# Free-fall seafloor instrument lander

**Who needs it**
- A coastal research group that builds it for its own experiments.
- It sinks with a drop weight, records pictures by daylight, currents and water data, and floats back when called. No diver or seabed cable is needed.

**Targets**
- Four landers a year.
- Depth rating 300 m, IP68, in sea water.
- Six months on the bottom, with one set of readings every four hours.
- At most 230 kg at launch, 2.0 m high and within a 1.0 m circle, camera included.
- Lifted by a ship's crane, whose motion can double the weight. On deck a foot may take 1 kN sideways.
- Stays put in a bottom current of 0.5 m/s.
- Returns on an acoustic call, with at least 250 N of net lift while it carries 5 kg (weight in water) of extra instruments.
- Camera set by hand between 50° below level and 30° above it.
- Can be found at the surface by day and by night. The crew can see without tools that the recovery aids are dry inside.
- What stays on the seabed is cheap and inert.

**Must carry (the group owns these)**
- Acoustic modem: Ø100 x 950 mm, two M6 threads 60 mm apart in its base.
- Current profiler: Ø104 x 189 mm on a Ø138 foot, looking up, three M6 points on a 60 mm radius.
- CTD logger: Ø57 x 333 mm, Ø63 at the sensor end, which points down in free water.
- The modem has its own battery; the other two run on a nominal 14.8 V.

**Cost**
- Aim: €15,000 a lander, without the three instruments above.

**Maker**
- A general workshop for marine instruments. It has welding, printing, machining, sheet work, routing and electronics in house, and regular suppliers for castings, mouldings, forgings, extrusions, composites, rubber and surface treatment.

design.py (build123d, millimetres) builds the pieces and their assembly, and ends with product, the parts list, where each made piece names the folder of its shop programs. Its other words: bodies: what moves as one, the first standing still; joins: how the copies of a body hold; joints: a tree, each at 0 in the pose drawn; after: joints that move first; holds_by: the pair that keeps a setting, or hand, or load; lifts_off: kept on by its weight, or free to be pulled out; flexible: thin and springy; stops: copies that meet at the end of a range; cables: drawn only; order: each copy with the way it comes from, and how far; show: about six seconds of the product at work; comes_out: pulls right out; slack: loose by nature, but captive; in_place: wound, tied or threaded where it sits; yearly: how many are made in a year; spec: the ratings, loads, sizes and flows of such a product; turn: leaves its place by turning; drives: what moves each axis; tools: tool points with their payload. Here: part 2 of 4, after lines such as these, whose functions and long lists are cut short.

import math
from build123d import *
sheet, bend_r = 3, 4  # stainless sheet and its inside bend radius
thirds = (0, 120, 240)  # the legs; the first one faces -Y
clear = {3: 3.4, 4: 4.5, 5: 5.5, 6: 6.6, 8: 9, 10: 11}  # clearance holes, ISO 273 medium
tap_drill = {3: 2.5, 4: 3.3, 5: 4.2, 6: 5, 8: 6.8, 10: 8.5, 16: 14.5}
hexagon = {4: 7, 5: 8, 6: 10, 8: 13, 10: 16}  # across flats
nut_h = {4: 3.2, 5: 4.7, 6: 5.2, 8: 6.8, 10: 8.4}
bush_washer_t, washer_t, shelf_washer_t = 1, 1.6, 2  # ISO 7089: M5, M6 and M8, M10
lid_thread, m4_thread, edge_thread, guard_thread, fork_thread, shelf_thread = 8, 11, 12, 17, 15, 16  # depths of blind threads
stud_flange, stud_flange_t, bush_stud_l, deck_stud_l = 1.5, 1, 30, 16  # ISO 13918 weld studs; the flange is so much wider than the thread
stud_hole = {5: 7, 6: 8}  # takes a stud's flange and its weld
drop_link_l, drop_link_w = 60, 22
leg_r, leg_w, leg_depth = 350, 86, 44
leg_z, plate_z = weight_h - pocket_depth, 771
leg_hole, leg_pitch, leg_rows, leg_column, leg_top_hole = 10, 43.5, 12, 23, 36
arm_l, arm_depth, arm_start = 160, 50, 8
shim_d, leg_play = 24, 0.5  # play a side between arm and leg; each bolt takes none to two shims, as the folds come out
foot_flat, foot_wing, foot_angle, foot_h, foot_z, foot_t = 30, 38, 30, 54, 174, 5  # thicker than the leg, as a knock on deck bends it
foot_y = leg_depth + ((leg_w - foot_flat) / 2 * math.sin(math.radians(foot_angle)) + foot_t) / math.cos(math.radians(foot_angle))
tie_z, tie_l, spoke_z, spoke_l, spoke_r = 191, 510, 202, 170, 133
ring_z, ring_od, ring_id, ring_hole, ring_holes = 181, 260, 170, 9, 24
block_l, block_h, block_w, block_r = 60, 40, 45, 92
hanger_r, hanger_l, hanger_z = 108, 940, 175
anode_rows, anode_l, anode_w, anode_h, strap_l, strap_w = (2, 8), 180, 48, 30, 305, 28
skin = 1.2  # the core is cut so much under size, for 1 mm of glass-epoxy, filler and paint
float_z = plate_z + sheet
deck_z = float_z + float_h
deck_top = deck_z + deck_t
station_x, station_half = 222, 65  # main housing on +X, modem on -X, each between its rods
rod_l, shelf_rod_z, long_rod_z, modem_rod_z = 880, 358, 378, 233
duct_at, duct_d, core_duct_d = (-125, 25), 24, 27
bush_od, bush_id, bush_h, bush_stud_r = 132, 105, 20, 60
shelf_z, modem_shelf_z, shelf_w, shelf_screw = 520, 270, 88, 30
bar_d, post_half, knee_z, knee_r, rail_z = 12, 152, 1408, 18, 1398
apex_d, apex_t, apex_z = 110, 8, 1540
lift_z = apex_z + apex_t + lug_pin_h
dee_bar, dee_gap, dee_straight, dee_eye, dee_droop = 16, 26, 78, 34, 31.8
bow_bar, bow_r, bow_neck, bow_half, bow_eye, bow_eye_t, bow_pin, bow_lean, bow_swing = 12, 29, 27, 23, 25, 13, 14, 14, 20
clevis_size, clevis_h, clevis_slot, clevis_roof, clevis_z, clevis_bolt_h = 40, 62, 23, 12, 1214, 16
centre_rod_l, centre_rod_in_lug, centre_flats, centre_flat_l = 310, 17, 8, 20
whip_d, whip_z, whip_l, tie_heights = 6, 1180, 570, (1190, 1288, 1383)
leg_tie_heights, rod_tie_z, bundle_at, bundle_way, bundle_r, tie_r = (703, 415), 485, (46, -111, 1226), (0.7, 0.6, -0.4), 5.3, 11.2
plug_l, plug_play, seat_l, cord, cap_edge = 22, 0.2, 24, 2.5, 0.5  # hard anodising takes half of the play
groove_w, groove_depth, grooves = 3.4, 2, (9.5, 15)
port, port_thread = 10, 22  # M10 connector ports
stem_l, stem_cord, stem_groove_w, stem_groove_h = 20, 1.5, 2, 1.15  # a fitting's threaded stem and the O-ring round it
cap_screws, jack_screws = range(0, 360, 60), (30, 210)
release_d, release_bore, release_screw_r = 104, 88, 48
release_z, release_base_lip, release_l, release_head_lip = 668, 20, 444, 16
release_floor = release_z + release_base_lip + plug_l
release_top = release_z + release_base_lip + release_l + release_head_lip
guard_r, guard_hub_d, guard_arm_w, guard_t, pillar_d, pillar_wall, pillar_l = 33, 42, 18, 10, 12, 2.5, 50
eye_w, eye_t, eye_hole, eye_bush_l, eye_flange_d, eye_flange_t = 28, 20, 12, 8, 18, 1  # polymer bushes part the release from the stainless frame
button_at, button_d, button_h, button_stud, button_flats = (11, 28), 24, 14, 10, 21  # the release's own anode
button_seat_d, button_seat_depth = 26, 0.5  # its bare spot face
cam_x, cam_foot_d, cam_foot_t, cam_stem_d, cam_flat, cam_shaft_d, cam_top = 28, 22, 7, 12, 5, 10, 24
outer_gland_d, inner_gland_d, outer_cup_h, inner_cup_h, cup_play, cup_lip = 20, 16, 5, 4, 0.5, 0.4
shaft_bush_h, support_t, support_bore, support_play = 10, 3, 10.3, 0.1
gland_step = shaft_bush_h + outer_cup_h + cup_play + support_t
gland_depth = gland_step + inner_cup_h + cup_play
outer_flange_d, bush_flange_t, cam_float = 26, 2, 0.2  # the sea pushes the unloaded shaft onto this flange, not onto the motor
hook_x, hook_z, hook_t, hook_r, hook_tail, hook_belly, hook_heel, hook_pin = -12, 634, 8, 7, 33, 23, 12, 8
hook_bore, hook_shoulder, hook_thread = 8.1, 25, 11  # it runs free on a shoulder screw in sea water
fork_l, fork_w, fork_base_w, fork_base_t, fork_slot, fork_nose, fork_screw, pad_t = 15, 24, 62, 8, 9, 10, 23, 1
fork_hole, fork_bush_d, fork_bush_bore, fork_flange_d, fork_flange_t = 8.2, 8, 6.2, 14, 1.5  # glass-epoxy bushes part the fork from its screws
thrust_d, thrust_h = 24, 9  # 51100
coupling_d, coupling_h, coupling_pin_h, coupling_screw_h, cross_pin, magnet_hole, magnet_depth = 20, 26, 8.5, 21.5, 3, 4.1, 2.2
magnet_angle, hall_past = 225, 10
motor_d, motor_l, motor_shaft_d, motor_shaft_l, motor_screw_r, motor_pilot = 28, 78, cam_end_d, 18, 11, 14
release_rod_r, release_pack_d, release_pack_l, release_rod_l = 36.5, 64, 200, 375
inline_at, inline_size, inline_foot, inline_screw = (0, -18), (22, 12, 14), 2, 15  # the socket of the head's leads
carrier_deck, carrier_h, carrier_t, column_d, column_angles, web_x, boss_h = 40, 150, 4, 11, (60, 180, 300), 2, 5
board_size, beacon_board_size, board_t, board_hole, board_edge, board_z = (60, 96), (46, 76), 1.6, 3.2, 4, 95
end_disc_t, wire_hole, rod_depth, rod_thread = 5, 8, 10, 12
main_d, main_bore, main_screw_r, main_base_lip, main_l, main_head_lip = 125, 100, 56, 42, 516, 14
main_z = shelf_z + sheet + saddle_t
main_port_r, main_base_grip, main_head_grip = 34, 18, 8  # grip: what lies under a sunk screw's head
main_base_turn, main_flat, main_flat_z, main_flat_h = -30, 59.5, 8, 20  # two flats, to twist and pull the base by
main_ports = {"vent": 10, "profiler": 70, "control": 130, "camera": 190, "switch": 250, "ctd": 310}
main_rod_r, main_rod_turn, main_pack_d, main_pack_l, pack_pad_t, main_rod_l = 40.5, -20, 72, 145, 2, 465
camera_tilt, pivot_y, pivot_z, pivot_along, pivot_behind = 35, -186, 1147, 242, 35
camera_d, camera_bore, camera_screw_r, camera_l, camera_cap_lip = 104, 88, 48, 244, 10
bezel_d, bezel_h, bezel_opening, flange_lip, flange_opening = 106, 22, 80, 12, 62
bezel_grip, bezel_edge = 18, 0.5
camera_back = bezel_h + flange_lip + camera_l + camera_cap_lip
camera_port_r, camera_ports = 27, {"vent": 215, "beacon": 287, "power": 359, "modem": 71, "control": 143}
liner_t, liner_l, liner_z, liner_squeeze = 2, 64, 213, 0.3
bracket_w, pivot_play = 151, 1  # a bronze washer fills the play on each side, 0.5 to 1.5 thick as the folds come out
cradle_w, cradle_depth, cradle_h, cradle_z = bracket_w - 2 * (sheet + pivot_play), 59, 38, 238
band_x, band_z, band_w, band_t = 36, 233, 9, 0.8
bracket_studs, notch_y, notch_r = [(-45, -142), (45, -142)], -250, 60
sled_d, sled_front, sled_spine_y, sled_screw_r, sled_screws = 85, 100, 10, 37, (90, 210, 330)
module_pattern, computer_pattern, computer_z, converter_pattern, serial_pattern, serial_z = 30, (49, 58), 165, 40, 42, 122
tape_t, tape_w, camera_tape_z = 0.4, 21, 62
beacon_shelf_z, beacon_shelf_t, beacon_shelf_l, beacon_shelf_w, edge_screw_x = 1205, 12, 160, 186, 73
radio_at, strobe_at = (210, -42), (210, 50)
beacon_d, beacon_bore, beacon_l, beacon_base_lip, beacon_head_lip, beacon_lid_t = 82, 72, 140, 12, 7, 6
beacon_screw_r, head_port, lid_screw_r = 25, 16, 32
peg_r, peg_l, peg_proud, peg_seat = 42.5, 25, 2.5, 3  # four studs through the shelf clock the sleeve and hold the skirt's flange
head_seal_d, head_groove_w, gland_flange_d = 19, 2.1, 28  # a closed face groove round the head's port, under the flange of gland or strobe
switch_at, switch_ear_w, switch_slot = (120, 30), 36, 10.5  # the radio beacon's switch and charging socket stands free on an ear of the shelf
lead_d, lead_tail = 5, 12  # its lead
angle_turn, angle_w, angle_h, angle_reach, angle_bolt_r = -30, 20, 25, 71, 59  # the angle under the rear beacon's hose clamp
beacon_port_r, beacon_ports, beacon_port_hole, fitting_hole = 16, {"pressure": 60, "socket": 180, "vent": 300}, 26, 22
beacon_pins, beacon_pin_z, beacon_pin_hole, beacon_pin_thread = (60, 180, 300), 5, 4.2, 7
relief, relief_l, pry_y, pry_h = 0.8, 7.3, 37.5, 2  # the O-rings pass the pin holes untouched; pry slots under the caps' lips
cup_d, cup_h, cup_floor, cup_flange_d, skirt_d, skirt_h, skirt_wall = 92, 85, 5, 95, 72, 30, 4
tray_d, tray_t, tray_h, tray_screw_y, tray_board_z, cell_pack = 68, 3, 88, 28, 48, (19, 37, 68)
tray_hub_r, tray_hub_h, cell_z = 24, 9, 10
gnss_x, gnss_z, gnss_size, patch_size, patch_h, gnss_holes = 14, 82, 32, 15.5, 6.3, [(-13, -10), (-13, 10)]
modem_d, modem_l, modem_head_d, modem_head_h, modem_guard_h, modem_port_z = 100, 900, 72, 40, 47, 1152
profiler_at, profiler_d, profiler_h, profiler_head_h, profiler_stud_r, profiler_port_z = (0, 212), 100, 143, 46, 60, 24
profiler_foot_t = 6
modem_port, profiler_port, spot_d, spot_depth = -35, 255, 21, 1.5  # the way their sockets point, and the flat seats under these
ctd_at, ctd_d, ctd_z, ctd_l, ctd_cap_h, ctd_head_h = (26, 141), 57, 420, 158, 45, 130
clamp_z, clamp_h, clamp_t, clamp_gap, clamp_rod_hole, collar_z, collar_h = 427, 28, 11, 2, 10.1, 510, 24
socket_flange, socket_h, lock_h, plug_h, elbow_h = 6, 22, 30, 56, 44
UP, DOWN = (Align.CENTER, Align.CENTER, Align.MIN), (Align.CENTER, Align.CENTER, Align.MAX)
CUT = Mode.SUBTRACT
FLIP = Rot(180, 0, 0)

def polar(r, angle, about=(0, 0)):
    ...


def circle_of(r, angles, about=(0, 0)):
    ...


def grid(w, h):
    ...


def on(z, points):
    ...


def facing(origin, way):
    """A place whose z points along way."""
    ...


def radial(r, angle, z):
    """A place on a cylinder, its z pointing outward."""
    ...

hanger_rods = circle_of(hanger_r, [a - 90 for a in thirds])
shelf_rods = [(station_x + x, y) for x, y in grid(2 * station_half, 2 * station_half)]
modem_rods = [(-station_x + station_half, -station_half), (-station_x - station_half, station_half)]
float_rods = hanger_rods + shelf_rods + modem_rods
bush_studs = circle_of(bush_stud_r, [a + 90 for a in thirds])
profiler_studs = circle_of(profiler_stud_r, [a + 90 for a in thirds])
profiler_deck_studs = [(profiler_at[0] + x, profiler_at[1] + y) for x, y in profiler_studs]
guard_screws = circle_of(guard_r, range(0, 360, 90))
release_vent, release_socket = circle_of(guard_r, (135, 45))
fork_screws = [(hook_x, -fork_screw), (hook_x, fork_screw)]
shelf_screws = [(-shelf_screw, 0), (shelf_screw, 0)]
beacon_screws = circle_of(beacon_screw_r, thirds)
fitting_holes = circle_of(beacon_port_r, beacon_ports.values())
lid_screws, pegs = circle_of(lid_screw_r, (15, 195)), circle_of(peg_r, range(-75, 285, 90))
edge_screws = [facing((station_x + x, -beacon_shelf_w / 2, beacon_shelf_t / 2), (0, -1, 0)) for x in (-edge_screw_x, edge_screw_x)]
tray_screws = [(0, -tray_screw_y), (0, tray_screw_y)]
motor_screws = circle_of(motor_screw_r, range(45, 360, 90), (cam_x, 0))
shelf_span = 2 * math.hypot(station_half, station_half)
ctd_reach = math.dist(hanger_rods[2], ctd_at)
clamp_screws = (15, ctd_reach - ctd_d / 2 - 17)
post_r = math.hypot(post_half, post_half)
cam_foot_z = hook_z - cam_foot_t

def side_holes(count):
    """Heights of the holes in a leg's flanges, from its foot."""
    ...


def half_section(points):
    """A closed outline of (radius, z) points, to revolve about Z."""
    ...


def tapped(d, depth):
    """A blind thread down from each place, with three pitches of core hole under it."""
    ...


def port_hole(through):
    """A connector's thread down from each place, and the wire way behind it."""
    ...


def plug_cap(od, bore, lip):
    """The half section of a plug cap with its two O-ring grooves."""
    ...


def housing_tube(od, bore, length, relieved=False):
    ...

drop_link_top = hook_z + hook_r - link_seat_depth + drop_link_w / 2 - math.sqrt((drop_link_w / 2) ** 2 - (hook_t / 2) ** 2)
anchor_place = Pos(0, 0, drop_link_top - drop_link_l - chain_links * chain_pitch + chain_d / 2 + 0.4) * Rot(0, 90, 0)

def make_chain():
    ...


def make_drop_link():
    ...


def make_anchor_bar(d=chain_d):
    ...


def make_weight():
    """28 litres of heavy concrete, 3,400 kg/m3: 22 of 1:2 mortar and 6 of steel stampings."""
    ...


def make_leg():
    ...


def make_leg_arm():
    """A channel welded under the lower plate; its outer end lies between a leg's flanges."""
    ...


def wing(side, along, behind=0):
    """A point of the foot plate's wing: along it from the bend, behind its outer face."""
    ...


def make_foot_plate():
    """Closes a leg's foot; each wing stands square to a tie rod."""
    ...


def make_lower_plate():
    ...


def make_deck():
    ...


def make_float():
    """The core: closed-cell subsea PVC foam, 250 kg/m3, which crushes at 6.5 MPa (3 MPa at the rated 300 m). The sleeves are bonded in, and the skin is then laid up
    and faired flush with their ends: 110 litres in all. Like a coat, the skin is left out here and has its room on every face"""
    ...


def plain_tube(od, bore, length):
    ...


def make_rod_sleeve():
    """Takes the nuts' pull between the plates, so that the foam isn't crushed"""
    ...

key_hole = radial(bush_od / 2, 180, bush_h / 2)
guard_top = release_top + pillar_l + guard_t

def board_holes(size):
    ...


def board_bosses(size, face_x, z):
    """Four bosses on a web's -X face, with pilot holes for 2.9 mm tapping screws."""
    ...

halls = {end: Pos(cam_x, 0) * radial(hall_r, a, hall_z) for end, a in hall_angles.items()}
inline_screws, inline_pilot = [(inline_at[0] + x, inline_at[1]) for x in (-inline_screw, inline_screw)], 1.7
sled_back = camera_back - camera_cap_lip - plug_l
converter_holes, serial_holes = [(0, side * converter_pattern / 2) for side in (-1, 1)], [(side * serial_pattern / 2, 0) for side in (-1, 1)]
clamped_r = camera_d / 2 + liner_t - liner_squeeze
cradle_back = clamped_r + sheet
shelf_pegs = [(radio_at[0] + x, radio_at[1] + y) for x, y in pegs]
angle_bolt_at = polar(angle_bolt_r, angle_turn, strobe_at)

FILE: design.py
def make_beacon_angle():
    """Stands on the shelf against the rear beacon, under its hose clamp; x runs out from the beacon's axis."""
    with BuildPart() as p:
        with BuildSketch(Plane.XZ) as s:
            r = beacon_d / 2
            Polygon((r, angle_h), (r, 0), (angle_reach, 0), (angle_reach, sheet), (r + sheet, sheet), (r + sheet, angle_h), align=None)
            fillet(s.vertices().sort_by_distance((r, 0))[0], bend_r + sheet)
            fillet(s.vertices().sort_by_distance((r + sheet, sheet))[0], bend_r)
        extrude(amount=angle_w / 2, both=True)
        with Locations((angle_bolt_r, 0)):
            Hole(clear[8] / 2)
    return p.part


def make_beacon_tube():
    with BuildPart() as p:
        revolve(housing_tube(beacon_d, beacon_bore, beacon_l, relieved=True), Axis.Z)
        with Locations([radial(beacon_d / 2, a, z) for a in beacon_pins for z in (beacon_pin_z, beacon_l - beacon_pin_z)]):
            Cylinder(beacon_pin_hole / 2, 8, align=DOWN, mode=CUT)
    return p.part


def beacon_cap(lip):
    """A plug cap that three radial set screws pin in the tube, outside the seals."""
    with BuildPart() as p:
        revolve(plug_cap(beacon_d, beacon_bore, lip), Axis.Z)
        with Locations([radial(beacon_bore / 2, a, -beacon_pin_z) for a in beacon_pins]):
            tapped(4, beacon_pin_thread)
        with Locations([Rot(0, 0, a) * Pos(0, pry_y) for a in (0, 180)]):
            Box(beacon_d, beacon_d, pry_h, align=(Align.CENTER, Align.MIN, Align.MIN), mode=CUT)
    return p.part


def make_beacon_base():
    lip = beacon_base_lip
    with BuildPart() as p:
        add(beacon_cap(lip))
        with Locations(on(lip, fitting_holes)):
            port_hole(lip + plug_l)
        with Locations(on(lip, beacon_screws)):
            tapped(4, m4_thread)
        with Locations([Pos(*at, -plug_l) * FLIP for at in tray_screws]):
            tapped(4, m4_thread)
    return p.part


def make_beacon_head():
    """Of acetal, which the GNSS signal passes; 13 MPa at its port at 300 m."""
    with BuildPart() as p:
        add(beacon_cap(beacon_head_lip))
        with Locations((0, 0, beacon_head_lip)):  # M16 x 1.5
            Cylinder(head_port / 2, port_thread, align=DOWN, mode=CUT)
            Hole(tap_drill[head_port] / 2)
        with BuildSketch(Plane.XY.offset(beacon_head_lip)):  # the O-ring lies against the groove's inner wall
            Circle(head_seal_d / 2 + head_groove_w)
            Circle(head_seal_d / 2, mode=CUT)
        extrude(amount=-stem_groove_h, mode=CUT)
        with Locations(on(beacon_head_lip, lid_screws)):
            tapped(3, lid_thread)
    return p.part


def make_beacon_lid():
    """A cover only: the gland passes through it and seals on the head."""
    with BuildPart() as p:
        add(plain_tube(beacon_d, gland_flange_d + 1, beacon_lid_t))
        with Locations(lid_screws):
            Hole(clear[3] / 2)
    return p.part


gnss_screws = [(gnss_x + x, y) for x, y in gnss_holes]


def make_beacon_tray():
    """The board on one side of its web, the cells in a pocket on the other, the GNSS receiver level on top"""
    thick, wide, _ = cell_pack
    with BuildPart() as p:
        Cylinder(tray_d / 2, tray_t, align=UP)
        Cylinder(tray_hub_r, tray_hub_h, align=UP)
        Box(carrier_t, beacon_board_size[0], tray_h, align=(Align.MIN, Align.CENTER, Align.MIN))
        with Locations((carrier_t, 0, 0)):
            Box(thick + 2.5, wide + 4.5, 50, align=(Align.MIN, Align.CENTER, Align.MIN))
        with Locations((carrier_t, 0, cell_z)):
            Box(thick + 0.5, wide + 0.5, 50, align=(Align.MIN, Align.CENTER, Align.MIN), mode=CUT)
        Cylinder(tray_hub_r - 3, tray_hub_h - 2.5, align=UP, mode=CUT)  # room for the leads over the ports
        with Locations((-boss_h - board_t, 0, tray_t)):  # their way up to the board
            Box(tray_hub_r, 26, tray_hub_h, align=(Align.MAX, Align.CENTER, Align.MIN), mode=CUT)
        with Locations((0, 0, gnss_z)):
            Box(carrier_t, gnss_size + 1, tray_h, align=(Align.MIN, Align.CENTER, Align.MIN), mode=CUT)
        with Locations(on(gnss_z, gnss_screws)):
            Cylinder(2.8, 2 * boss_h, align=DOWN)
            Cylinder(1.7 / 2, boss_h + 2, align=DOWN, mode=CUT)
        board_bosses(beacon_board_size, 0, tray_board_z)
        with Locations(tray_screws):
            Hole(clear[4] / 2)
    return p.part


# ---------------------------------------------------------------- CTD clamps
def make_ctd_clamp():
    """Two eyes with one slit between them: one pinches a hanger rod at the origin, the other the CTD."""
    with BuildPart() as p:
        with BuildSketch():
            Circle(clamp_t + 1)
            Rectangle(ctd_reach, 2 * clamp_t, align=(Align.MIN, Align.CENTER))
            with Locations((ctd_reach, 0)):
                Circle(ctd_d / 2 + 6)
                Circle(ctd_d / 2, mode=CUT)
            Circle(clamp_rod_hole / 2, mode=CUT)
            Rectangle(ctd_reach, clamp_gap, align=(Align.MIN, Align.CENTER), mode=CUT)
        extrude(amount=clamp_h / 2, both=True)
        with Locations([facing((x, 0, 0), (0, 1, 0)) for x in clamp_screws]):
            Cylinder(clear[5] / 2, 2 * clamp_t, mode=CUT)
    return p.part


collar_screw_x, collar_ear = ctd_d / 2 + 13, 16


def make_ctd_collar():
    """A slit collar round the CTD, above its clamp."""
    with BuildPart() as p:
        with BuildSketch():
            Circle(ctd_d / 2 + 5)
            Rectangle(collar_screw_x + 7, collar_ear, align=(Align.MIN, Align.CENTER))
            Circle(ctd_d / 2, mode=CUT)
            Rectangle(collar_screw_x + 7, clamp_gap, align=(Align.MIN, Align.CENTER), mode=CUT)
        extrude(amount=collar_h / 2, both=True)
        with Locations(facing((collar_screw_x, 0, 0), (0, 1, 0))):
            Cylinder(clear[5] / 2, collar_ear, mode=CUT)
    return p.part


# ---------------------------------------------------------------- bought: standard parts
def hex_body(d, height):
    """A chamfered hexagon standing on z = 0."""
    r = hexagon[d] / 2
    corner = r / math.cos(math.radians(30))
    with BuildPart() as p:
        with BuildSketch():
            RegularPolygon(r, 6, major_radius=False)
        extrude(amount=height)
        revolve(half_section([(0, 0), (r, 0), (corner + 0.1, r / 8), (corner + 0.1, height - r / 8), (r, height), (0, height)]), Axis.Z, mode=Mode.INTERSECT)
    return p.part


def make_nut(d, height=None, insert=0):
    height = height or nut_h[d]
    with BuildPart() as p:
        add(hex_body(d, height))
        if insert:
            with Locations((0, 0, height)):
                Cone(0.47 * hexagon[d], 0.4 * hexagon[d], insert, align=UP)
        Hole(d / 2)
    return p.part


def make_lock_nut(d):
    return make_nut(d, insert=0.3 * d)


def make_bolt(d, length):
    with BuildPart() as p:
        add(hex_body(d, {8: 5.3, 10: 6.4}[d]))
        Cylinder(d / 2, length, align=DOWN)
    return p.part


def make_cap_screw(d, length):
    with BuildPart() as p:
        Cylinder({3: 5.5, 4: 7, 5: 8.5, 6: 10}[d] / 2, d, align=UP)
        Cylinder(d / 2, length, align=DOWN)
        with BuildSketch(Plane.XY.offset(d)):
            RegularPolygon(0.4 * d, 6, major_radius=False)
        extrude(amount=-0.55 * d, mode=CUT)
    return p.part


def make_button_screw(d, length):
    with BuildPart() as p:
        revolve(half_section([(0, -length), (d / 2, -length), (d / 2, 0), (0.95 * d, 0), (0.95 * d, 0.08 * d), (0.87 * d, 0.22 * d), (0.4 * d, 0.55 * d), (0, 0.55 * d)]), Axis.Z)
        with BuildSketch(Plane.XY.offset(0.55 * d)):
            RegularPolygon(d / 3, 6, major_radius=False)
        extrude(amount=-0.35 * d, mode=CUT)
    return p.part


def make_set_screw(d, length):
    with BuildPart() as p:
        Cylinder(d / 2, length, align=DOWN)
        with BuildSketch():
            RegularPolygon(d / 4, 6, major_radius=False)
        extrude(amount=-d / 2, mode=CUT)
    return p.part


def make_tapping_screw(d, length):
    with BuildPart() as p:
        revolve(half_section([(0, -length), (0.1 * d, -length), (d / 2, 0.8 * d - length), (d / 2, 0), (0.95 * d, 0), (0.95 * d, 0.45 * d), (0.62 * d, 0.83 * d), (0, 0.83 * d)]), Axis.Z)
    return p.part


def make_pin(d, length, align=UP):
    with BuildPart() as p:
        Cylinder(d / 2, length, align=align)
        chamfer(p.edges().filter_by(GeomType.CIRCLE), min(0.6, d / 10, length / 10))
    return p.part


def make_rod(d, length):
    return make_pin(d, length, DOWN)


def make_centre_rod():
    with BuildPart() as p:
        add(make_rod(10, centre_rod_l))
        with Locations([Rot(0, 0, a) * Pos(centre_flats / 2, 0, -centre_rod_l / 2) for a in (0, 180)]):
            Box(10, 10, centre_flat_l, align=(Align.MIN, Align.CENTER, Align.CENTER), mode=CUT)
    return p.part


def make_weld_stud(d, length):
    with BuildPart() as p:
        add(make_pin(d, length))
        Cylinder((d + stud_flange) / 2, stud_flange_t, align=UP)
    return p.part


def make_hook_screw():
    """ISO 7379: an 8 mm shoulder, 1 mm longer than the fork is wide, and an M6 end."""
    with BuildPart() as p:
        Cylinder(13 / 2, 5.5, align=UP)
        Cylinder((hook_pin - 0.03) / 2, hook_shoulder, align=DOWN)
        Cylinder(6 / 2, hook_shoulder + hook_thread, align=DOWN)
        with BuildSketch(Plane.XY.offset(5.5)):
            RegularPolygon(2, 6, major_radius=False)
        extrude(amount=-3.3, mode=CUT)
    return p.part


def make_flanged_bush(od, bore, length, flange_d, flange_t):
    with BuildPart() as p:
        Cylinder(od / 2, length, align=UP)
        Cylinder(flange_d / 2, flange_t, align=DOWN)
        Hole(bore / 2)
    return p.part


def make_u_cup(od, height):
    """Its heel is at z = 0; the lips point down, to the sea, and the inner one is drawn free, as it stands into the shaft."""
    r, out = cam_shaft_d / 2, od / 2
    lip = (out - r) / 3
    with BuildPart() as p:
        revolve(half_section([(r, 0), (r, -height / 2), (r - cup_lip, -height), (r - cup_lip + lip, -height), ((r + out) / 2, -height / 2), (out - lip, -height), (out, -height), (out, 0)]), Axis.Z)
    return p.part


def make_o_ring(bore, section=cord):
    with BuildPart() as p:
        Torus((bore + section) / 2, section / 2)
    return p.part


# ---------------------------------------------------------------- bought: rigging
def make_dee_shackle():
    """The pin lies along Y at the origin, the crown toward +X."""
    half = (dee_gap + dee_bar) / 2
    with BuildPart() as p:
        with BuildLine():
            Line((0, -half), (dee_straight, -half))
            ThreePointArc((dee_straight, -half), (dee_straight + half, 0), (dee_straight, half))
            Line((dee_straight, half), (0, half))
        with BuildSketch(Plane.YZ):
            with Locations((-half, 0)):
                Circle(dee_bar / 2)
        sweep()
        with BuildPart() as eyes:
            with Locations([facing((0, y, 0), (0, 1, 0)) for y in (-half, half)]):
                Cylinder(dee_eye / 2, dee_bar + 1)
            fillet(eyes.edges().filter_by(GeomType.CIRCLE), 4)
        with Locations(facing((0, 0, 0), (0, 1, 0))):
            Hole(dee_bar / 2)
    return p.part


dee_half = dee_gap / 2 + dee_bar + 0.5


def make_dee_pin():
    with BuildPart() as p:
        Cylinder(dee_bar / 2, 2 * dee_half + 3, align=DOWN)
        Cylinder(dee_bar / 2 + 3, 7, align=UP)
        fillet(p.edges().group_by(Axis.Z)[-1] + p.edges().group_by(Axis.Z)[0], 2)
    return p.part


def make_bow_shackle():
    """The bow is centred on the origin in the XY plane; the pin lies along Y at +X."""
    opening = 48
    with BuildPart() as p:
        with BuildSketch(Plane.XZ.rotated((0, 0, opening))):
            with Locations((bow_r, 0)):
                Circle(bow_bar / 2)
        revolve(axis=Axis.Z, revolution_arc=360 - 2 * opening)
        with BuildPart() as eyes:
            with Locations([facing((bow_neck, y, 0), (0, 1, 0)) for y in (-bow_half, bow_half)]):
                Cylinder(bow_eye / 2, bow_eye_t)
            fillet(eyes.edges().filter_by(GeomType.CIRCLE), 4)
        with Locations(facing((bow_neck, 0, 0), (0, 1, 0))):
            Hole(bow_pin / 2)
    return p.part


bow_width = 2 * bow_half + bow_eye_t


def make_bow_pin():
    """A plain shank across the jaw, a thread in the far eye, a collar and a flat head with a hole for the mousing wire."""
    with BuildPart() as p:
        with BuildSketch(Plane.XZ):
            with Locations((0, 12)):
                Circle(10)
                Circle(2.5, mode=CUT)
        extrude(amount=3.5, both=True)
        revolve(half_section([(0, -bow_width), (bow_pin / 2, -bow_width), (bow_pin / 2, 0), (8, 0), (10, 2.5), (10, 4), (6, 8), (0, 8)]), Axis.Z)
    return p.part


def make_cable_tie(whip):
    """Round a post at the origin, and round the whip on its -Y side if there is one."""
    spots = [((0, 0), bar_d / 2)] + [((0, -(bar_d + whip_d) / 2), whip_d / 2)] * whip
    with BuildPart() as p:
        for grow, mode in ((1.2, Mode.ADD), (0, CUT)):
            with BuildSketch():
                for at, r in spots:
                    with Locations(at):
                        Circle(r + grow)
                if whip:
                    Polygon((-bar_d / 2 - grow, 0), (-whip_d / 2 - grow, spots[1][0][1]), (whip_d / 2 + grow, spots[1][0][1]), (bar_d / 2 + grow, 0), align=None)
            extrude(amount=3.5, both=True, mode=mode)
        with Locations((-bar_d / 2 - 2.5, 0, 0)):
            Box(4, 5, 7)
            Box(26, 1.2, 3.5, align=(Align.MAX, Align.CENTER, Align.CENTER))
    return p.part


def tie_round(section, head, tail):
    """A 5 mm cable tie round a section; its head stands at a place whose x points outward."""
    with BuildPart() as p:
        with BuildSketch():
            add(section)
            offset(amount=1.2)
            add(section, mode=CUT)
        extrude(amount=2.5, both=True)
        with Locations(head * Pos(0.5, 0)):
            Box(4, 5, 7, align=(Align.MIN, Align.CENTER, Align.CENTER))
            Box(tail, 1.2, 3.5, align=(Align.MIN, Align.CENTER, Align.CENTER))
    return p.part


def make_rod_tie():
    with BuildSketch() as s:
        Circle(10 / 2)
    return tie_round(s.sketch, Pos(10 / 2, 0), 8)


def make_leg_tie():
    with BuildSketch() as s:
        Rectangle(leg_w, leg_depth, align=(Align.CENTER, Align.MIN))
        fillet(s.vertices().group_by(Axis.Y)[0], bend_r + sheet)
    return tie_round(s.sketch, Pos(-leg_w / 2, bend_r + sheet + 3) * Rot(0, 0, 180), 16)


def make_grommet():
    """Keeps the CTD's cable off the edge of a plate"""
    with BuildPart() as p:
        Cylinder(duct_d / 2 + 3, 2, align=UP)
        Cylinder(duct_d / 2 + 0.2, 10, align=DOWN)
        Hole(duct_d / 2 - 4)
    return p.part


def make_anode_strap():
    with BuildPart() as p:
        with BuildSketch():
            Rectangle(strap_l, strap_w)
            with GridLocations((anode_rows[1] - anode_rows[0]) * leg_pitch, 0, 2, 1):
                Circle(clear[8] / 2, mode=CUT)
        extrude(amount=sheet)
    return p.part


def make_anode():
    """Cast over its strap."""
    with BuildPart() as p:
        for grow, z in ((-4, 0), (0, 0.3), (-4, 0.65), (-14, 0.92), (-26, 1)):
            with BuildSketch(Plane.XY.offset(z * anode_h)):
                SlotOverall(anode_l + 1.6 * grow, anode_w + grow)
        loft()
        Box(strap_l, strap_w, sheet, align=UP, mode=CUT)
    return p.part


def make_button_anode():
    with BuildPart() as p:
        Cylinder(button_d / 2, button_h, align=UP)
        fillet(p.edges().group_by(Axis.Z)[-1], 4)
        with Locations([Rot(0, 0, a) * Pos(button_flats / 2, 0, button_h / 3) for a in (0, 180)]):
            Box(button_d, button_d, button_h, align=(Align.MIN, Align.CENTER, Align.MIN), mode=CUT)
        Cylinder(6 / 2, button_stud, align=DOWN)
    return p.part


def worm(r, angle):
    """A hose clamp's worm housing and screw, on a band of this radius."""
    with Locations(Rot(0, 0, angle) * Pos(r + 4.2, 0, 0) * Rot(90, 0, 0)):
        Box(8, band_w + 1, 20)
        Cylinder(3.5, 32)


def hose_clamp(r, half, back, worm_angle):
    """A band round a circle at the origin, and over the back of a strip on its +Y side."""
    leave = math.degrees(math.atan2(back, half) - math.acos(r / math.hypot(half, back)))
    corner = math.tan(math.radians(90 - leave) / 2)
    with BuildPart() as p:
        for grow, mode in ((band_t, Mode.ADD), (0, CUT)):
            with BuildSketch():
                with BuildLine():
                    ThreePointArc(polar(r + grow, leave), (0, -r - grow), polar(r + grow, 180 - leave))
                    Polyline(polar(r + grow, 180 - leave), (-half - corner * grow, back + grow), (half + corner * grow, back + grow), polar(r + grow, leave))
                make_face()
            extrude(amount=band_w / 2, both=True, mode=mode)
        worm(r, worm_angle)
    return p.part


def make_beacon_clamp():
    """Round the rear beacon and its angle."""
    return hose_clamp(beacon_d / 2, angle_w / 2, beacon_d / 2 + sheet, 155)


def make_band_clamp():
    """Round the liner and through the cradle's slots."""
    return hose_clamp(clamped_r, band_x, cradle_back, -48)


# ---------------------------------------------------------------- bought: connectors and sensors (z = 0 seals on the cap)
def ported(outline, stem=port):
    """A turned unit on a threaded stem, with an O-ring groove in its seat."""
    r = stem / 2
    with BuildPart() as p:
        revolve(half_section([(0, -stem_l), (r, -stem_l), (r, stem_groove_h), (r + stem_groove_w, stem_groove_h), (r + stem_groove_w, 0), *outline, (0, outline[-1][1])]), Axis.Z)
    return p.part


def make_socket():
    return ported([(9, 0), (9, socket_flange), (8, socket_flange), (8, socket_h)])


def make_lead_socket():
    """Moulded onto its lead, and nutted to a panel"""
    with BuildPart() as p:
        revolve(half_section([(0, -stem_l - lead_tail), (3, -stem_l - lead_tail), (4, -stem_l), (port / 2, -stem_l), (port / 2, 0), (9, 0), (9, socket_flange), (8, socket_flange), (8, socket_h), (0, socket_h)]), Axis.Z)
    return p.part


def make_locking_sleeve():
    return plain_tube(20, 16, lock_h)


def make_straight_plug():
    """z = 0 lies on the socket's face."""
    with BuildPart() as p:
        revolve(half_section([(0, 0), (8, 0), (8, 20), (5, plug_h - socket_h), (0, plug_h - socket_h)]), Axis.Z)
    return p.part


elbow_l = 22


def make_elbow_plug():
    """Its cable leaves toward +X."""
    with BuildPart() as p:
        Cylinder(8, elbow_h - socket_h + 7, align=UP)
        fillet(p.edges().group_by(Axis.Z)[-1], 4)
        with Locations(facing((0, 0, elbow_h - socket_h), (1, 0, 0))):
            Cylinder(6, elbow_l, align=UP)
    return p.part


def make_switch_plug():
    with BuildPart() as p:
        revolve(half_section([(8, 0), (10, 0), (10, 32), (6, 35), (6, 40), (0, 40), (0, socket_h - socket_flange), (8, socket_h - socket_flange)]), Axis.Z)
    return p.part


inline_plug = (inline_size[0] - 4, inline_size[1] - 4, inline_size[2] + 4)
inline_floor, inline_grip = 5, 0.04


def make_inline_socket():
    with BuildPart() as p:
        Box(*inline_size, align=UP)
        Box(2 * inline_screw + 6, inline_size[1], inline_foot, align=UP)
        with Locations((0, 0, inline_floor)):
            Box(*inline_plug, align=UP, mode=CUT)
        with GridLocations(2 * inline_screw, 0, 2, 1):
            Hole(2.4 / 2)
    return p.part


def make_inline_plug():
    w, thick, h = inline_plug
    with BuildPart() as p:
        Box(w + inline_grip, thick + inline_grip, h, align=UP)
    return p.part


penetrator_h = 18


def make_penetrator():
    return ported([(9, 0), (9, 7), (8, 8), (8, 14), (6, penetrator_h)])


def make_vent_plug():
    return ported([(9, 0), (9, 6), (7.5, 8)])


def make_pressure_switch():
    return ported([(9.5, 0), (9.5, 30), (6, 34)])


def make_transducer():
    return ported([(14, 0), (14, 5), (18, 6), (18, 40), (16, 44), (12, 46)])


gland_h = beacon_lid_t + 26


def make_antenna_gland():
    """Its flat flange lies in the lid's hole, on the head's O-ring."""
    with BuildPart() as p:
        revolve(half_section([(0, -stem_l), (head_port / 2, -stem_l), (head_port / 2, 0), (gland_flange_d / 2, 0), (gland_flange_d / 2, beacon_lid_t), (11.5, beacon_lid_t),
                              (11.5, gland_h - 4), (9, gland_h), (0, gland_h)]), Axis.Z)
        with BuildSketch(Plane.XY.offset(beacon_lid_t + 8)):
            RegularPolygon(12, 6, major_radius=False)
        extrude(amount=12)
    return p.part


def make_antenna():
    with BuildPart() as p:
        Cone(3.6, 2.6, 130, align=UP)
        fillet(p.edges().group_by(Axis.Z)[-1], 2)
    return p.part


def make_strobe():
    with BuildPart() as p:
        Cylinder(head_port / 2, stem_l, align=DOWN)
        Cylinder(30, 4, align=UP)
        with BuildSketch(Plane.XZ):
            with Locations((0, 2)):
                Ellipse(29, 26)
                Rectangle(30, 30, align=(Align.MIN, Align.MIN), mode=Mode.INTERSECT)
        revolve(axis=Axis.Z)
    return p.part


def make_gearmotor():
    """z = 0 is its mounting face; the shaft points down."""
    with BuildPart() as p:
        Cylinder(motor_d / 2, motor_l, align=UP)
        Cylinder(motor_pilot / 2, 2, align=DOWN)
        with Locations((0, 0, -2)):
            Cylinder(motor_shaft_d / 2, 10, align=UP, mode=CUT)
        with Locations([(x - cam_x, y) for x, y in motor_screws]):
            Cylinder(3 / 2, 6, align=UP, mode=CUT)
    return p.part


motor_flat = 3.5


def make_motor_shaft():
    with BuildPart() as p:
        with Locations((0, 0, 8)):
            Cylinder(motor_shaft_d / 2 - 0.01, motor_shaft_l + 8, align=DOWN)
        with Locations((motor_flat, 0, -5)):
            Box(2, motor_shaft_d, motor_shaft_l, align=(Align.MIN, Align.CENTER, Align.MAX), mode=CUT)
    return p.part


def make_pack(d, length):
    with BuildPart() as p:
        Cylinder(d / 2, length, align=UP)
        fillet(p.edges().filter_by(GeomType.CIRCLE), 3)
    return p.part


def make_cell_pack():
    thick, wide, length = cell_pack
    with BuildPart() as p:
        with BuildSketch():
            RectangleRounded(thick, wide, 8)
        extrude(amount=length)
    return p.part


def module_board(w, length, holes):
    with BuildSketch() as s:
        RectangleRounded(w, length, 2)
        with Locations(holes):
            Circle(2.7 / 2, mode=CUT)
    return s.sketch


def make_camera_module():
    """Sensor board, C-mount and lens along +Z."""
    with BuildPart() as p:
        extrude(module_board(38, 38, grid(module_pattern, module_pattern)), board_t)
        revolve(half_section([(0, 0), (15, 0), (15, 14), (17, 14), (17, 30), (16, 31), (16, 48), (18, 50), (18, 66), (15, 66), (14, 63), (0, 64)]), Axis.Z)
    return p.part


def make_computer():
    with BuildPart() as p:
        extrude(Pos(0, 10) * module_board(56, 85, [(x, y - 10) for x, y in grid(*computer_pattern)]), board_t)
        with Locations([(x, 43, board_t) for x in (-18, 0, 18)]):
            Box(15, 18, 14, align=UP)
        with Locations((0, -4, board_t)):
            Box(16, 16, 8, align=UP)
        with Locations((-24.5, 0, board_t)):
            Box(5, 48, 8, align=UP)
    return p.part


def make_converter():
    with BuildPart() as p:
        extrude(module_board(25, converter_pattern + 8, converter_holes), board_t)
        Box(22, 30, 11, align=UP)
    return p.part


def make_gnss_receiver():
    """The patch looks along +Z."""
    with BuildPart() as p:
        with BuildSketch():
            RectangleRounded(gnss_size, gnss_size, 5)
            with Locations(gnss_holes):
                Circle(2.7 / 2, mode=CUT)
        extrude(amount=board_t)
        Box(patch_size, patch_size, board_t + patch_h, align=UP)
    return p.part


def make_serial_module():
    with BuildPart() as p:
        extrude(module_board(serial_pattern + 8, 30, serial_holes), board_t)
        Box(34, 26, 8, align=UP)
    return p.part


modem_screws = circle_of(shelf_screw, (-45, 135))
modem_socket = radial(modem_d / 2 - spot_depth, modem_port, modem_port_z - modem_shelf_z - sheet)
profiler_socket = radial(profiler_d / 2 - spot_depth, profiler_port, profiler_port_z)


def make_modem():
    with BuildPart() as p:
        Cylinder(modem_d / 2, modem_l, align=UP)
        with Locations((0, 0, modem_l)):
            Cylinder(modem_head_d / 2, modem_head_h, align=UP)
        fillet(p.edges().group_by(Axis.Z)[-1], 22)
        with Locations(modem_screws):
            Cylinder(6 / 2, 20, align=UP, mode=CUT)
        with Locations(modem_socket):
            Cylinder(spot_d / 2, spot_depth + 1, align=UP, mode=CUT)
            Cylinder(port / 2, port_thread, align=DOWN, mode=CUT)
    return p.part


def make_modem_guard():
    with BuildPart() as p:
        Cylinder(modem_d / 2, 8, align=UP)
        Hole(modem_head_d / 2)
        with PolarLocations(modem_d / 2 - 6, 6):
            Cylinder(3, modem_guard_h, align=UP)
        with Locations((0, 0, modem_guard_h)):
            Cylinder(modem_d / 2, sheet, align=UP)
    return p.part


def make_profiler():
    with BuildPart() as p:
        Cylinder(profiler_stud_r + 9, profiler_foot_t, align=UP)
        with Locations(profiler_studs):
            Hole(stud_hole[6] / 2)
        Cylinder(profiler_d / 2, profiler_h, align=UP)
        with Locations(profiler_socket):
            Cylinder(spot_d / 2, spot_depth + 1, align=UP, mode=CUT)
            Cylinder(port / 2, port_thread, align=DOWN, mode=CUT)
    return p.part


def make_profiler_head():
    r = profiler_d / 2 + 2
    with BuildPart() as p:
        revolve(half_section([(0, 0), (r, 0), (r, profiler_head_h - 12), (r - 14, profiler_head_h), (0, profiler_head_h)]), Axis.Z)
    return p.part


def make_ctd():
    with BuildPart() as p:
        Cylinder(ctd_d / 2, ctd_l, align=UP)
    return p.part


def make_ctd_cap():
    with BuildPart() as p:
        Cylinder(ctd_d / 2, ctd_cap_h, align=UP)
        chamfer(p.edges().group_by(Axis.Z)[-1], 2)
        with Locations((0, 0, ctd_cap_h)):
            Cylinder(port / 2, port_thread, align=DOWN, mode=CUT)
    return p.part

def make_ctd_head():
    """Hangs from z = 0: the conductivity cell with its flow hole."""
    r = ctd_d / 2
    with BuildPart() as p:
        revolve(half_section([(0, 0), (r, 0), (r, -25), (r - 2, -30), (r - 2, 40 - ctd_head_h), (r + 3, 32 - ctd_head_h), (r + 3, 5 - ctd_head_h), (r - 2, -ctd_head_h), (0, -ctd_head_h)]), Axis.Z)
        with Locations(radial(0, -55, 18 - ctd_head_h)):
            Hole(6.5)
    return p.part


# ---------------------------------------------------------------- where the copies stand
def up(z, points):
    return [Pos(x, y, z) for x, y in points]


def down(z, points):
    return [Pos(x, y, z) * FLIP for x, y in points]


def within(frames, spots):
    return [frame * spot for frame in frames for spot in spots]


def sideways(x, y, z):
    """Two places at -x and +x, each with its z pointing outward."""
    return [facing((side * x, y, z), (side, 0, 0)) for side in (-1, 1)]


def seals(*caps):
    return within(caps, [Pos(0, 0, -z - groove_w / 2) for z in grooves])


def board_on(face_x, z):
    return Location(Plane(origin=(face_x - boss_h, 0, z), x_dir=(0, -1, 0), z_dir=(-1, 0, 0)))


HOME = Location()
sectors = [Rot(0, 0, a) for a in thirds]
corners = [Rot(0, 0, a) * Pos(post_r, 0, deck_top) for a in range(-45, 315, 90)]
legs = within(sectors, [Pos(0, -leg_r, 0)])
wings = [facing((wing(side, foot_wing / 2)[0], foot_y + wing(side, foot_wing / 2)[1], tie_z), (*polar(1, 90 - side * foot_angle), 0)) for side in (1, -1)]
tie_span = ((legs[0] * wings[0]).position - (legs[1] * wings[1]).position).length
behind_sheet, behind_foot = Pos(0, 0, -sheet) * FLIP, Pos(0, 0, -foot_t) * FLIP
block_face, foot_face = facing((0, -block_r - block_l, spoke_z), (0, -1, 0)), facing((0, foot_y - leg_r, spoke_z), (0, 1, 0))
anode_heights = [leg_z + side_holes(leg_rows)[k] for k in anode_rows]
anode_place = legs[0] * Location(Plane(origin=(leg_w / 2, leg_depth / 2, sum(anode_heights) / 2), x_dir=(0, 0, 1), z_dir=(1, 0, 0)))
anode_bolts = [legs[0] * facing((leg_w / 2 + sheet, leg_depth / 2, z), (1, 0, 0)) for z in anode_heights]
leg_bolts = within(legs, sideways(leg_w / 2, leg_depth / 2, plate_z - leg_top_hole))
shelves = [Pos(station_x, 0, shelf_z) * Rot(0, 0, 45), Pos(-station_x, 0, modem_shelf_z) * Rot(0, 0, -45)]
shelf_holes = within(shelves, up(0, [(-shelf_span / 2, 0), (shelf_span / 2, 0)]))
dee_place = Pos(0, 0, lift_z) * Rot(0, dee_droop, 0)
dee_crown = Pos((dee_place * Pos(dee_straight + (dee_gap + dee_bar) / 2, 0, 0)).position) * Rot(0, -bow_lean, 0)
bow_seat = dee_crown * Pos(-(dee_bar + bow_bar) / 2 - 0.1, 0, 0)
bow_place = bow_seat * Rot(0, 0, -bow_swing) * Pos(bow_r, 0, 0) * Rot(90, 0, 0)
lower_bush = Pos(0, 0, plate_z) * Rot(0, 180, 0)
bush_tops = up(deck_top + bush_h, bush_studs) + down(plate_z - bush_h, bush_studs)
stud_seats = up(deck_top + sheet, bracket_studs) + up(deck_top + profiler_foot_t, profiler_deck_studs)
bundle = Location(Plane(origin=bundle_at, z_dir=bundle_way, x_dir=Vector(bundle_way).cross(Vector(0, 0, 1)).cross(Vector(bundle_way))))
clevis_bolt_z = clevis_z + clevis_bolt_h

release_base = Pos(0, 0, release_z + release_base_lip) * FLIP
release_head = Pos(0, 0, release_top - release_head_lip)
hook_screw_place = facing((hook_x, -fork_w / 2, hook_z), (0, -1, 0))
fork_seat_z = release_z - pad_t - fork_base_t
release_carrier = Pos(0, 0, release_floor)
coupling_place = release_carrier * Pos(cam_x, 0, thrust_h)
motor_place = release_carrier * Pos(cam_x, 0, carrier_deck + carrier_t)
release_pack_top = carrier_h + release_pack_l
release_disc_top = release_pack_top + end_disc_t

main_axis = Pos(station_x, 0, main_z + main_base_lip)
main_base = main_axis * Rot(0, 0, main_base_turn) * FLIP
main_head = main_axis * Pos(0, 0, main_l)
main_carrier = main_head * Pos(0, 0, -plug_l) * Rot(0, 0, main_rod_turn) * FLIP
main_pack_top = carrier_h + 2 * main_pack_l + pack_pad_t
main_port = {use: main_head * Pos(*polar(main_port_r, a), main_head_lip) for use, a in main_ports.items()}

camera = Pos(0, pivot_y, pivot_z) * Rot(-camera_tilt, 0, 0) * Pos(0, -pivot_behind, -pivot_along)
camera_front = camera * Pos(0, 0, bezel_h + flange_lip) * FLIP
camera_rear = camera * Pos(0, 0, camera_back - camera_cap_lip)
bezel_place = camera * Pos(0, 0, bezel_h) * FLIP
camera_port = {use: camera * Pos(*polar(camera_port_r, a), camera_back) for use, a in camera_ports.items()}
module_place = camera * Pos(0, 0, sled_front - boss_h) * FLIP
computer_place = camera * Pos(0, sled_spine_y - boss_h, computer_z) * Rot(90, 0, 0)
converter_place, serial_place = [camera * Pos(0, sled_spine_y + carrier_t + boss_h, z) * Rot(-90, 0, 0) for z in (computer_z, serial_z)]
pivots = sideways(bracket_w / 2, pivot_y, pivot_z)

beacon_shelf_top = beacon_shelf_z + beacon_shelf_t
beacons = [Pos(*at, beacon_shelf_top + lift + beacon_base_lip) * Rot(0, 0, 120) for at, lift in ((radio_at, cup_floor), (strobe_at, 0))]
beacon_bases, beacon_heads = within(beacons, [FLIP]), within(beacons, [Pos(0, 0, beacon_l)])
beacon_trays = within(beacons, [Pos(0, 0, plug_l)])
beacon_tops = within(beacon_heads, [Pos(0, 0, beacon_head_lip)])
beacon_port = {use: within(beacon_bases, up(beacon_base_lip, [polar(beacon_port_r, a)])) for use, a in beacon_ports.items()}
gnss_place, switch_place = beacon_trays[0] * Pos(gnss_x, 0, gnss_z), Pos(*switch_at, beacon_shelf_top)
angle_place = Pos(*strobe_at, beacon_shelf_top) * Rot(0, 0, angle_turn)
boards = [release_carrier * board_on(web_x, board_z), main_carrier * board_on(web_x, board_z), *within(beacon_trays, [board_on(0, tray_board_z)])]

modem_place = Pos(-station_x, 0, modem_shelf_z + sheet)
profiler_place = Pos(*profiler_at, deck_top)
clamp_place = Pos(*hanger_rods[2], clamp_z + clamp_h / 2) * Rot(0, 0, math.degrees(math.atan2(ctd_at[1] - hanger_rods[2][1], ctd_at[0] - hanger_rods[2][0])))
collar_place = Pos(*ctd_at, collar_z + collar_h / 2) * Rot(0, 0, 170)
sockets = {
    "camera": main_port["camera"] * Rot(0, 0, 190), "control": main_port["control"] * Rot(0, 0, 185), "profiler": main_port["profiler"] * Rot(0, 0, 115),
    "strobe": beacon_port["socket"][1] * Rot(0, 0, 175), "ctd": main_port["ctd"],
    "ctd end": Pos(*ctd_at, ctd_z + ctd_l + ctd_cap_h), "modem end": modem_place * modem_socket,
    "profiler end": profiler_place * profiler_socket, "switch": main_port["switch"], "release": Pos(*release_socket, release_top)}
elbowed, straight, switched = ["camera", "control", "profiler", "strobe"], ["ctd", "ctd end", "modem end", "profiler end"], ["switch", "release"]

places = {
    "Weight": [HOME], "Anchor bar": [anchor_place], "Chain": [HOME],
    "Drop link": [Pos(0, 0, drop_link_top - drop_link_l / 2) * Rot(0, 0, 90)],
    # frame
    "Lower plate": [Pos(0, 0, plate_z)], "Float": [Pos(0, 0, float_z + skin)], "Deck": [Pos(0, 0, deck_z)], "Rod sleeve": up(float_z, float_rods),
    "Grommet": up(deck_top, [duct_at]) + down(plate_z, [duct_at]),
    "Leg": within(legs, [Pos(0, 0, leg_z)]), "Leg arm": within(legs, [Pos(0, arm_start, plate_z) * Rot(-90, 0, 0)]), "Foot plate": within(legs, [Pos(0, foot_y, foot_z)]),
    "Leg shim": within(leg_bolts, [behind_sheet]), "Leg bolt": within(leg_bolts, [Pos(0, 0, -2 * sheet - leg_play) * FLIP]), "Leg washer": leg_bolts, "Leg nut": within(leg_bolts, [Pos(0, 0, washer_t)]),
    "Tie rod": within(legs, [wings[0] * Pos(0, 0, (tie_span - tie_l) / 2) * FLIP]), "Tie nut": within(legs, wings), "Tie back nut": within(within(legs, wings), [behind_foot]),
    "Ring": [Pos(0, 0, ring_z)], "End block": within(sectors, [Rot(0, 0, -90) * Pos(block_r + block_l / 2, 0, ring_z + sheet + block_h / 2)]),
    "Spoke": within(sectors, [facing((0, -spoke_r - spoke_l, spoke_z), (0, -1, 0))]),
    "Spoke nut": within(sectors, [block_face, foot_face]), "Spoke back nut": within(sectors, [block_face * behind_sheet, foot_face * behind_foot]),
    "Hanger rod": up(hanger_z + hanger_l, hanger_rods), "Block nut": up(ring_z + sheet + block_h, hanger_rods), "Block floor nut": up(ring_z + 2 * sheet, hanger_rods), "Ring nut": down(ring_z, hanger_rods),
    "Shelf rod": [Pos(*at, z + rod_l) for at, z in zip(shelf_rods + modem_rods, (shelf_rod_z, shelf_rod_z, long_rod_z, shelf_rod_z, modem_rod_z, modem_rod_z))],
    "Deck nut": up(deck_top, float_rods), "Plate nut": down(plate_z, float_rods),
    "Guide bush": [Pos(0, 0, deck_top), lower_bush], "Key screw": [lower_bush * key_hole], "Bush stud": up(deck_top, bush_studs) + down(plate_z, bush_studs),
    "Bush washer": bush_tops, "Bush nut": within(bush_tops, [Pos(0, 0, bush_washer_t)]),
    "Deck stud": up(deck_top, bracket_studs + profiler_deck_studs), "Stud washer": stud_seats, "Stud nut": within(stud_seats, [Pos(0, 0, washer_t)]),
    "Instrument shelf": shelves, "Shelf nut": within(shelf_holes, [Pos(0, 0, sheet)]), "Shelf under nut": within(shelf_holes, [FLIP]),
    "Saddle": [shelves[0] * Pos(0, 0, sheet)], "Shelf screw": within(shelves, down(0, shelf_screws)),
    "Anode strap": [anode_place], "Anode": [anode_place], "Anode bolt": anode_bolts, "Anode nut": within(anode_bolts, [Pos(0, 0, -2 * sheet) * FLIP]),
    # cage, hanger and rigging
    "Post": corners, "Brace": corners, "Rail": [Rot(0, 0, a) * facing((post_half, 0, rail_z), (0, 1, 0)) for a in range(0, 360, 90)],
    "Apex disc": [Pos(0, 0, apex_z)], "Apex lug": [Pos(0, 0, apex_z + apex_t) * Rot(90, 0, 0)],
    "Centre rod": [Pos(0, 0, apex_z + apex_t + centre_rod_in_lug)], "Centre washer": [Pos(0, 0, apex_z) * FLIP], "Centre nut": [Pos(0, 0, apex_z - shelf_washer_t) * FLIP],
    "Left-hand nut": [Pos(0, 0, clevis_z + clevis_h)],
    "Clevis": [Pos(0, 0, clevis_z)], "Clevis bolt": [facing((-clevis_size / 2, 0, clevis_bolt_z), (-1, 0, 0))], "Clevis nut": [facing((clevis_size / 2, 0, clevis_bolt_z), (1, 0, 0))],
    "Dee shackle": [dee_place], "Dee pin": [dee_place * Pos(0, dee_half, 0) * Rot(-90, 0, 0)], "Bow shackle": [bow_place],
    "Bow pin": [bow_place * Pos(bow_neck, bow_width / 2, 0) * Rot(-90, 0, 0) * Rot(0, 0, -60)],
    "Whip": [Pos(-post_half, -post_half - (bar_d + whip_d) / 2, whip_z)], "Whip tie": [Pos(-post_half, -post_half, z) for z in tie_heights],
    "Lanyard tie": [Pos(post_half, -post_half, tie_heights[-1]) * Rot(0, 0, 60)],
    "Leg tie": [leg * Pos(0, 0, z) for leg, z in zip(legs[1:], leg_tie_heights)], "Rod tie": [Pos(*modem_rods[0], rod_tie_z) * Rot(0, 0, 120)],
    # release
    "Release base": [release_base], "Release tube": [Pos(0, 0, release_z + release_base_lip)], "Release head": [release_head], "Release seal": seals(release_base, release_head),
    "Release base screw": within([release_base], up(release_base_lip, circle_of(release_screw_r, cap_screws))),
    "Release head screw": within([release_head], up(release_head_lip, circle_of(release_screw_r, cap_screws))),
    "Transducer": [Pos(0, 0, release_top)], "Guard pillar": up(release_top, guard_screws), "Guard plate": [Pos(0, 0, guard_top - guard_t)], "Guard screw": up(guard_top, guard_screws),
    "Release eye": [Pos(0, 0, guard_top) * Rot(0, 0, 90) * Rot(90, 0, 0)], "Eye bush": within(sideways(eye_t / 2, 0, clevis_bolt_z), [FLIP]),
    "Button anode": [release_base * Pos(*button_at, release_base_lip - button_seat_depth)],
    "Fork pad": [Pos(hook_x, 0, release_z - pad_t)], "Fork": [Pos(hook_x, 0, release_z - pad_t) * FLIP], "Fork bush": up(fork_seat_z, fork_screws),
    "Fork washer": down(fork_seat_z - fork_flange_t, fork_screws), "Fork screw": down(fork_seat_z - fork_flange_t - washer_t, fork_screws),
    "Hook": [Pos(hook_x, 0, hook_z) * Rot(90, 0, 0)], "Hook screw": [hook_screw_place], "Hook nut": [hook_screw_place * Pos(0, 0, -hook_shoulder) * FLIP],
    "Cam shaft": [Pos(cam_x, 0, cam_foot_z)], "Outer bush": [Pos(cam_x, 0, release_z)], "Inner bush": [Pos(cam_x, 0, release_floor - bush_flange_t) * FLIP],
    "Shaft seal": [Pos(cam_x, 0, release_z + gland_depth)], "Support ring": [Pos(cam_x, 0, release_z + gland_step - support_t)], "Outer shaft seal": [Pos(cam_x, 0, release_z + gland_step - support_t)],
    "Thrust seat": [release_carrier * Pos(cam_x, 0, 0)], "Thrust ring": [release_carrier * Pos(cam_x, 0, thrust_h - 3)],
    "Coupling": [coupling_place], "Coupling pin": [coupling_place * facing((0, -coupling_d / 2, coupling_pin_h), (0, 1, 0))],
    "Coupling screw": [coupling_place * radial(motor_flat + 6, 0, coupling_screw_h)], "Magnet": [coupling_place * radial(coupling_d / 2 - magnet_depth, magnet_angle, coupling_screw_h)],
    "Hall switch": within([release_carrier], halls.values()),
    "Gearmotor": [motor_place], "Gearmotor shaft": [motor_place], "Motor screw": down(release_floor + carrier_deck, motor_screws),
    "Release carrier": [release_carrier], "Release board": boards[:1], "Release pack": [release_carrier * Pos(0, 0, carrier_h)], "Release disc": [release_carrier * Pos(0, 0, release_pack_top)],
    "Release rod": within([release_carrier], up(release_rod_l - rod_depth, circle_of(release_rod_r, column_angles))),
    "Release insulator": within([release_carrier], up(carrier_h, circle_of(release_rod_r, column_angles))),
    "Inline socket": [release_carrier * Pos(*inline_at, release_disc_top)], "Inline plug": [release_carrier * Pos(*inline_at, release_disc_top + inline_floor)],
    "Inline screw": within([release_carrier], up(release_disc_top + inline_foot, inline_screws)),
    "Pack nut": within([release_carrier], up(release_disc_top, circle_of(release_rod_r, column_angles))) + within([main_carrier], up(main_pack_top + end_disc_t, circle_of(main_rod_r, column_angles))),
    "Board screw": within(boards[:2], up(board_t, board_holes(board_size))) + within(boards[2:], up(board_t, board_holes(beacon_board_size))),
    "Vent plug": [Pos(*release_vent, release_top), main_port["vent"], camera_port["vent"], *beacon_port["vent"]],
    # main housing
    "Main base": [main_base], "Main tube": [main_axis], "Main head": [main_head], "Main seal": seals(main_base, main_head),
    "Main base screw": within([main_base], up(main_base_grip, circle_of(main_screw_r, cap_screws))), "Main head screw": within([main_head], up(main_head_grip, circle_of(main_screw_r, cap_screws))),
    "Main carrier": [main_carrier], "Timer board": boards[1:2], "Main pack": [main_carrier * Pos(0, 0, carrier_h + k * (main_pack_l + pack_pad_t)) for k in (0, 1)],
    "Pack pad": [main_carrier * Pos(0, 0, carrier_h + main_pack_l)],
    "Main disc": [main_carrier * Pos(0, 0, main_pack_top)], "Main rod": within([main_carrier], up(main_rod_l - rod_depth, circle_of(main_rod_r, column_angles))),
    "Rod insulator": within([main_carrier], up(carrier_h, circle_of(main_rod_r, column_angles))),
    "Socket": list(sockets.values()), "Locking sleeve": [sockets[use] * Pos(0, 0, socket_flange) for use in elbowed + straight],
    "Elbow plug": [sockets[use] * Pos(0, 0, socket_h) for use in elbowed], "Straight plug": [sockets[use] * Pos(0, 0, socket_h) for use in straight],
    "Switch plug": within([*(sockets[use] for use in switched), switch_place], [Pos(0, 0, socket_flange)]),
    # camera
    "Camera bracket": [Pos(0, 0, deck_top)], "Friction washer": within(pivots, [behind_sheet]),
    "Pivot bolt": within(pivots, [Pos(0, 0, -2 * sheet - pivot_play) * FLIP]), "Pivot washer": pivots, "Pivot nut": within(pivots, [Pos(0, 0, washer_t)]),
    "Cradle": [camera * Pos(0, cradle_back, cradle_z) * Rot(0, 0, 180)], "Band clamp": [camera * Pos(0, 0, band_z)], "Liner": [camera * Pos(0, 0, liner_z)],
    "Camera tube": [camera * Pos(0, 0, bezel_h + flange_lip)], "Camera cap": [camera_rear], "Window flange": [camera_front], "Bezel": [bezel_place], "Window": [bezel_place],
    "Window seal": [camera * Pos(0, 0, bezel_h + groove_depth / 2)], "Camera seal": seals(camera_front, camera_rear), "Camera tape": [camera * Pos(0, 0, camera_tape_z)],
    "Bezel screw": within([bezel_place], up(bezel_grip, circle_of(camera_screw_r, cap_screws))), "Camera cap screw": within([camera_rear], up(camera_cap_lip, circle_of(camera_screw_r, cap_screws))),
    "Penetrator": [place for use, place in camera_port.items() if use != "vent"] + beacon_port["socket"][:1],
    "Camera sled": [camera], "Sled screw": within([camera], down(sled_back - carrier_t, circle_of(sled_screw_r, sled_screws))),
    "Camera module": [module_place], "Computer": [computer_place], "Converter": [converter_place], "Serial module": [serial_place],
    "Module screw": within([module_place], up(board_t, grid(module_pattern, module_pattern))) + within([computer_place], up(board_t, grid(*computer_pattern)))
    + within([converter_place], up(board_t, converter_holes)) + within([serial_place], up(board_t, serial_holes)),
    # beacons
    "Beacon shelf": [Pos(0, 0, beacon_shelf_z)], "Beacon shelf washer": up(beacon_shelf_top, shelf_rods) + up(beacon_shelf_z - shelf_washer_t, shelf_rods),
    "Beacon shelf nut": up(beacon_shelf_top + shelf_washer_t, shelf_rods), "Beacon shelf under nut": down(beacon_shelf_z - shelf_washer_t, shelf_rods),
    "Beacon sleeve": up(beacon_shelf_top, [radio_at]), "Beacon skirt": down(beacon_shelf_z, [radio_at]),
    "Sleeve peg": down(beacon_shelf_top + peg_proud - peg_l, shelf_pegs), "Skirt nut": down(beacon_shelf_z - skirt_wall, shelf_pegs), "Edge screw": within([Pos(0, 0, beacon_shelf_z)], edge_screws),
    "Sleeve screw": down(beacon_shelf_z - skirt_wall, circle_of(beacon_screw_r, thirds, radio_at)), "Beacon screw": down(beacon_shelf_z, circle_of(beacon_screw_r, thirds, strobe_at)),
    "Beacon base": beacon_bases, "Beacon tube": beacons, "Beacon head": beacon_heads, "Beacon seal": seals(beacon_bases[0], beacon_heads[0], beacon_bases[1], beacon_heads[1]),
    "Beacon pin": within(beacons, [radial(beacon_d / 2 - 0.2, a, z) for z in (beacon_pin_z, beacon_l - beacon_pin_z) for a in beacon_pins]),
    "Beacon tray": beacon_trays, "Tray screw": within(beacon_trays, up(tray_t, tray_screws)), "Beacon board": boards[2:],
    "Beacon pack": within(beacon_trays, [Pos(carrier_t + cell_pack[0] / 2, 0, cell_z)]), "Pressure switch": beacon_port["pressure"],
    "GNSS receiver": [gnss_place], "GNSS screw": within([gnss_place], up(board_t, gnss_holes)),
    "Lead socket": [switch_place], "Socket washer": down(beacon_shelf_z, [switch_at]), "Socket nut": down(beacon_shelf_z - shelf_washer_t, [switch_at]),
    "Beacon lid": beacon_tops[:1], "Antenna gland": beacon_tops[:1], "Antenna": [beacon_tops[0] * Pos(0, 0, gland_h)], "Strobe": beacon_tops[1:],
    "Lid screw": within(beacon_tops[:1], up(beacon_lid_t, lid_screws)), "Beacon tape": [beacon_heads[0] * Pos(0, 0, -2 * tape_w)],
    "Beacon angle": [angle_place], "Angle bolt": up(beacon_shelf_top + sheet, [angle_bolt_at]), "Angle washer": down(beacon_shelf_z, [angle_bolt_at]), "Angle nut": down(beacon_shelf_z - washer_t, [angle_bolt_at]),
    "Beacon clamp": [angle_place * Pos(0, 0, beacon_base_lip + beacon_pin_z) * Rot(0, 0, -90)],
    # bought instruments
    "Modem": [modem_place], "Modem guard": [modem_place * Pos(0, 0, modem_l)], "Profiler": [profiler_place], "Profiler head": [profiler_place * Pos(0, 0, profiler_h)],
    "CTD": up(ctd_z, [ctd_at]), "CTD cap": up(ctd_z + ctd_l, [ctd_at]), "CTD head": up(ctd_z, [ctd_at]),
    "CTD clamp": [clamp_place], "Clamp screw": [clamp_place * facing((x, -clamp_t, 0), (0, -1, 0)) for x in clamp_screws],
    "Clamp nut": [clamp_place * facing((x, clamp_t, 0), (0, 1, 0)) for x in clamp_screws] + [collar_place * facing((collar_screw_x, collar_ear / 2, 0), (0, 1, 0))],
    "CTD collar": [collar_place], "Collar screw": [collar_place * facing((collar_screw_x, -collar_ear / 2, 0), (0, -1, 0))],
}
stem_seat = Pos(0, 0, stem_groove_h / 2)
port_fittings = {f"{name}-{k + 1}": place for name in ("Socket", "Penetrator", "Vent plug", "Pressure switch", "Transducer") for k, place in enumerate(places[name])}
places["Port seal"] = within(port_fittings.values(), [stem_seat])
places["Head seal"] = within(beacon_tops, [FLIP * stem_seat])


def placed(name, piece):
    return [place * piece for place in places[name]]


if __name__ == "__main__":
    assembly = Compound(children=[
        *placed("Weight", make_weight()),  # Weight
        *placed("Anchor bar", make_anchor_bar()),  # Anchor bar
        *placed("Chain", make_chain()),  # Chain
        *placed("Drop link", make_drop_link()),  # Drop link
        *placed("Lower plate", make_lower_plate()),  # Lower plate
        *placed("Float", make_float()),  # Float
        *placed("Deck", make_deck()),  # Deck
        *placed("Rod sleeve", make_rod_sleeve()),  # Rod sleeve
        *placed("Grommet", make_grommet()),  # Grommet
        *placed("Leg", make_leg()),  # Leg
        *placed("Leg arm", make_leg_arm()),  # Leg arm
        *placed("Foot plate", make_foot_plate()),  # Foot plate
        *placed("Leg shim", plain_tube(shim_d, 8.4, leg_play)),  # Leg shim
        *placed("Leg bolt", make_bolt(8, 20)),  # Leg bolt
        *placed("Leg washer", plain_tube(16, 8.4, washer_t)),  # Leg washer
        *placed("Leg nut", make_lock_nut(8)),  # Leg nut
        *placed("Tie rod", make_rod(8, tie_l)),  # Tie rod
        *placed("Tie nut", make_nut(8)),  # Tie nut
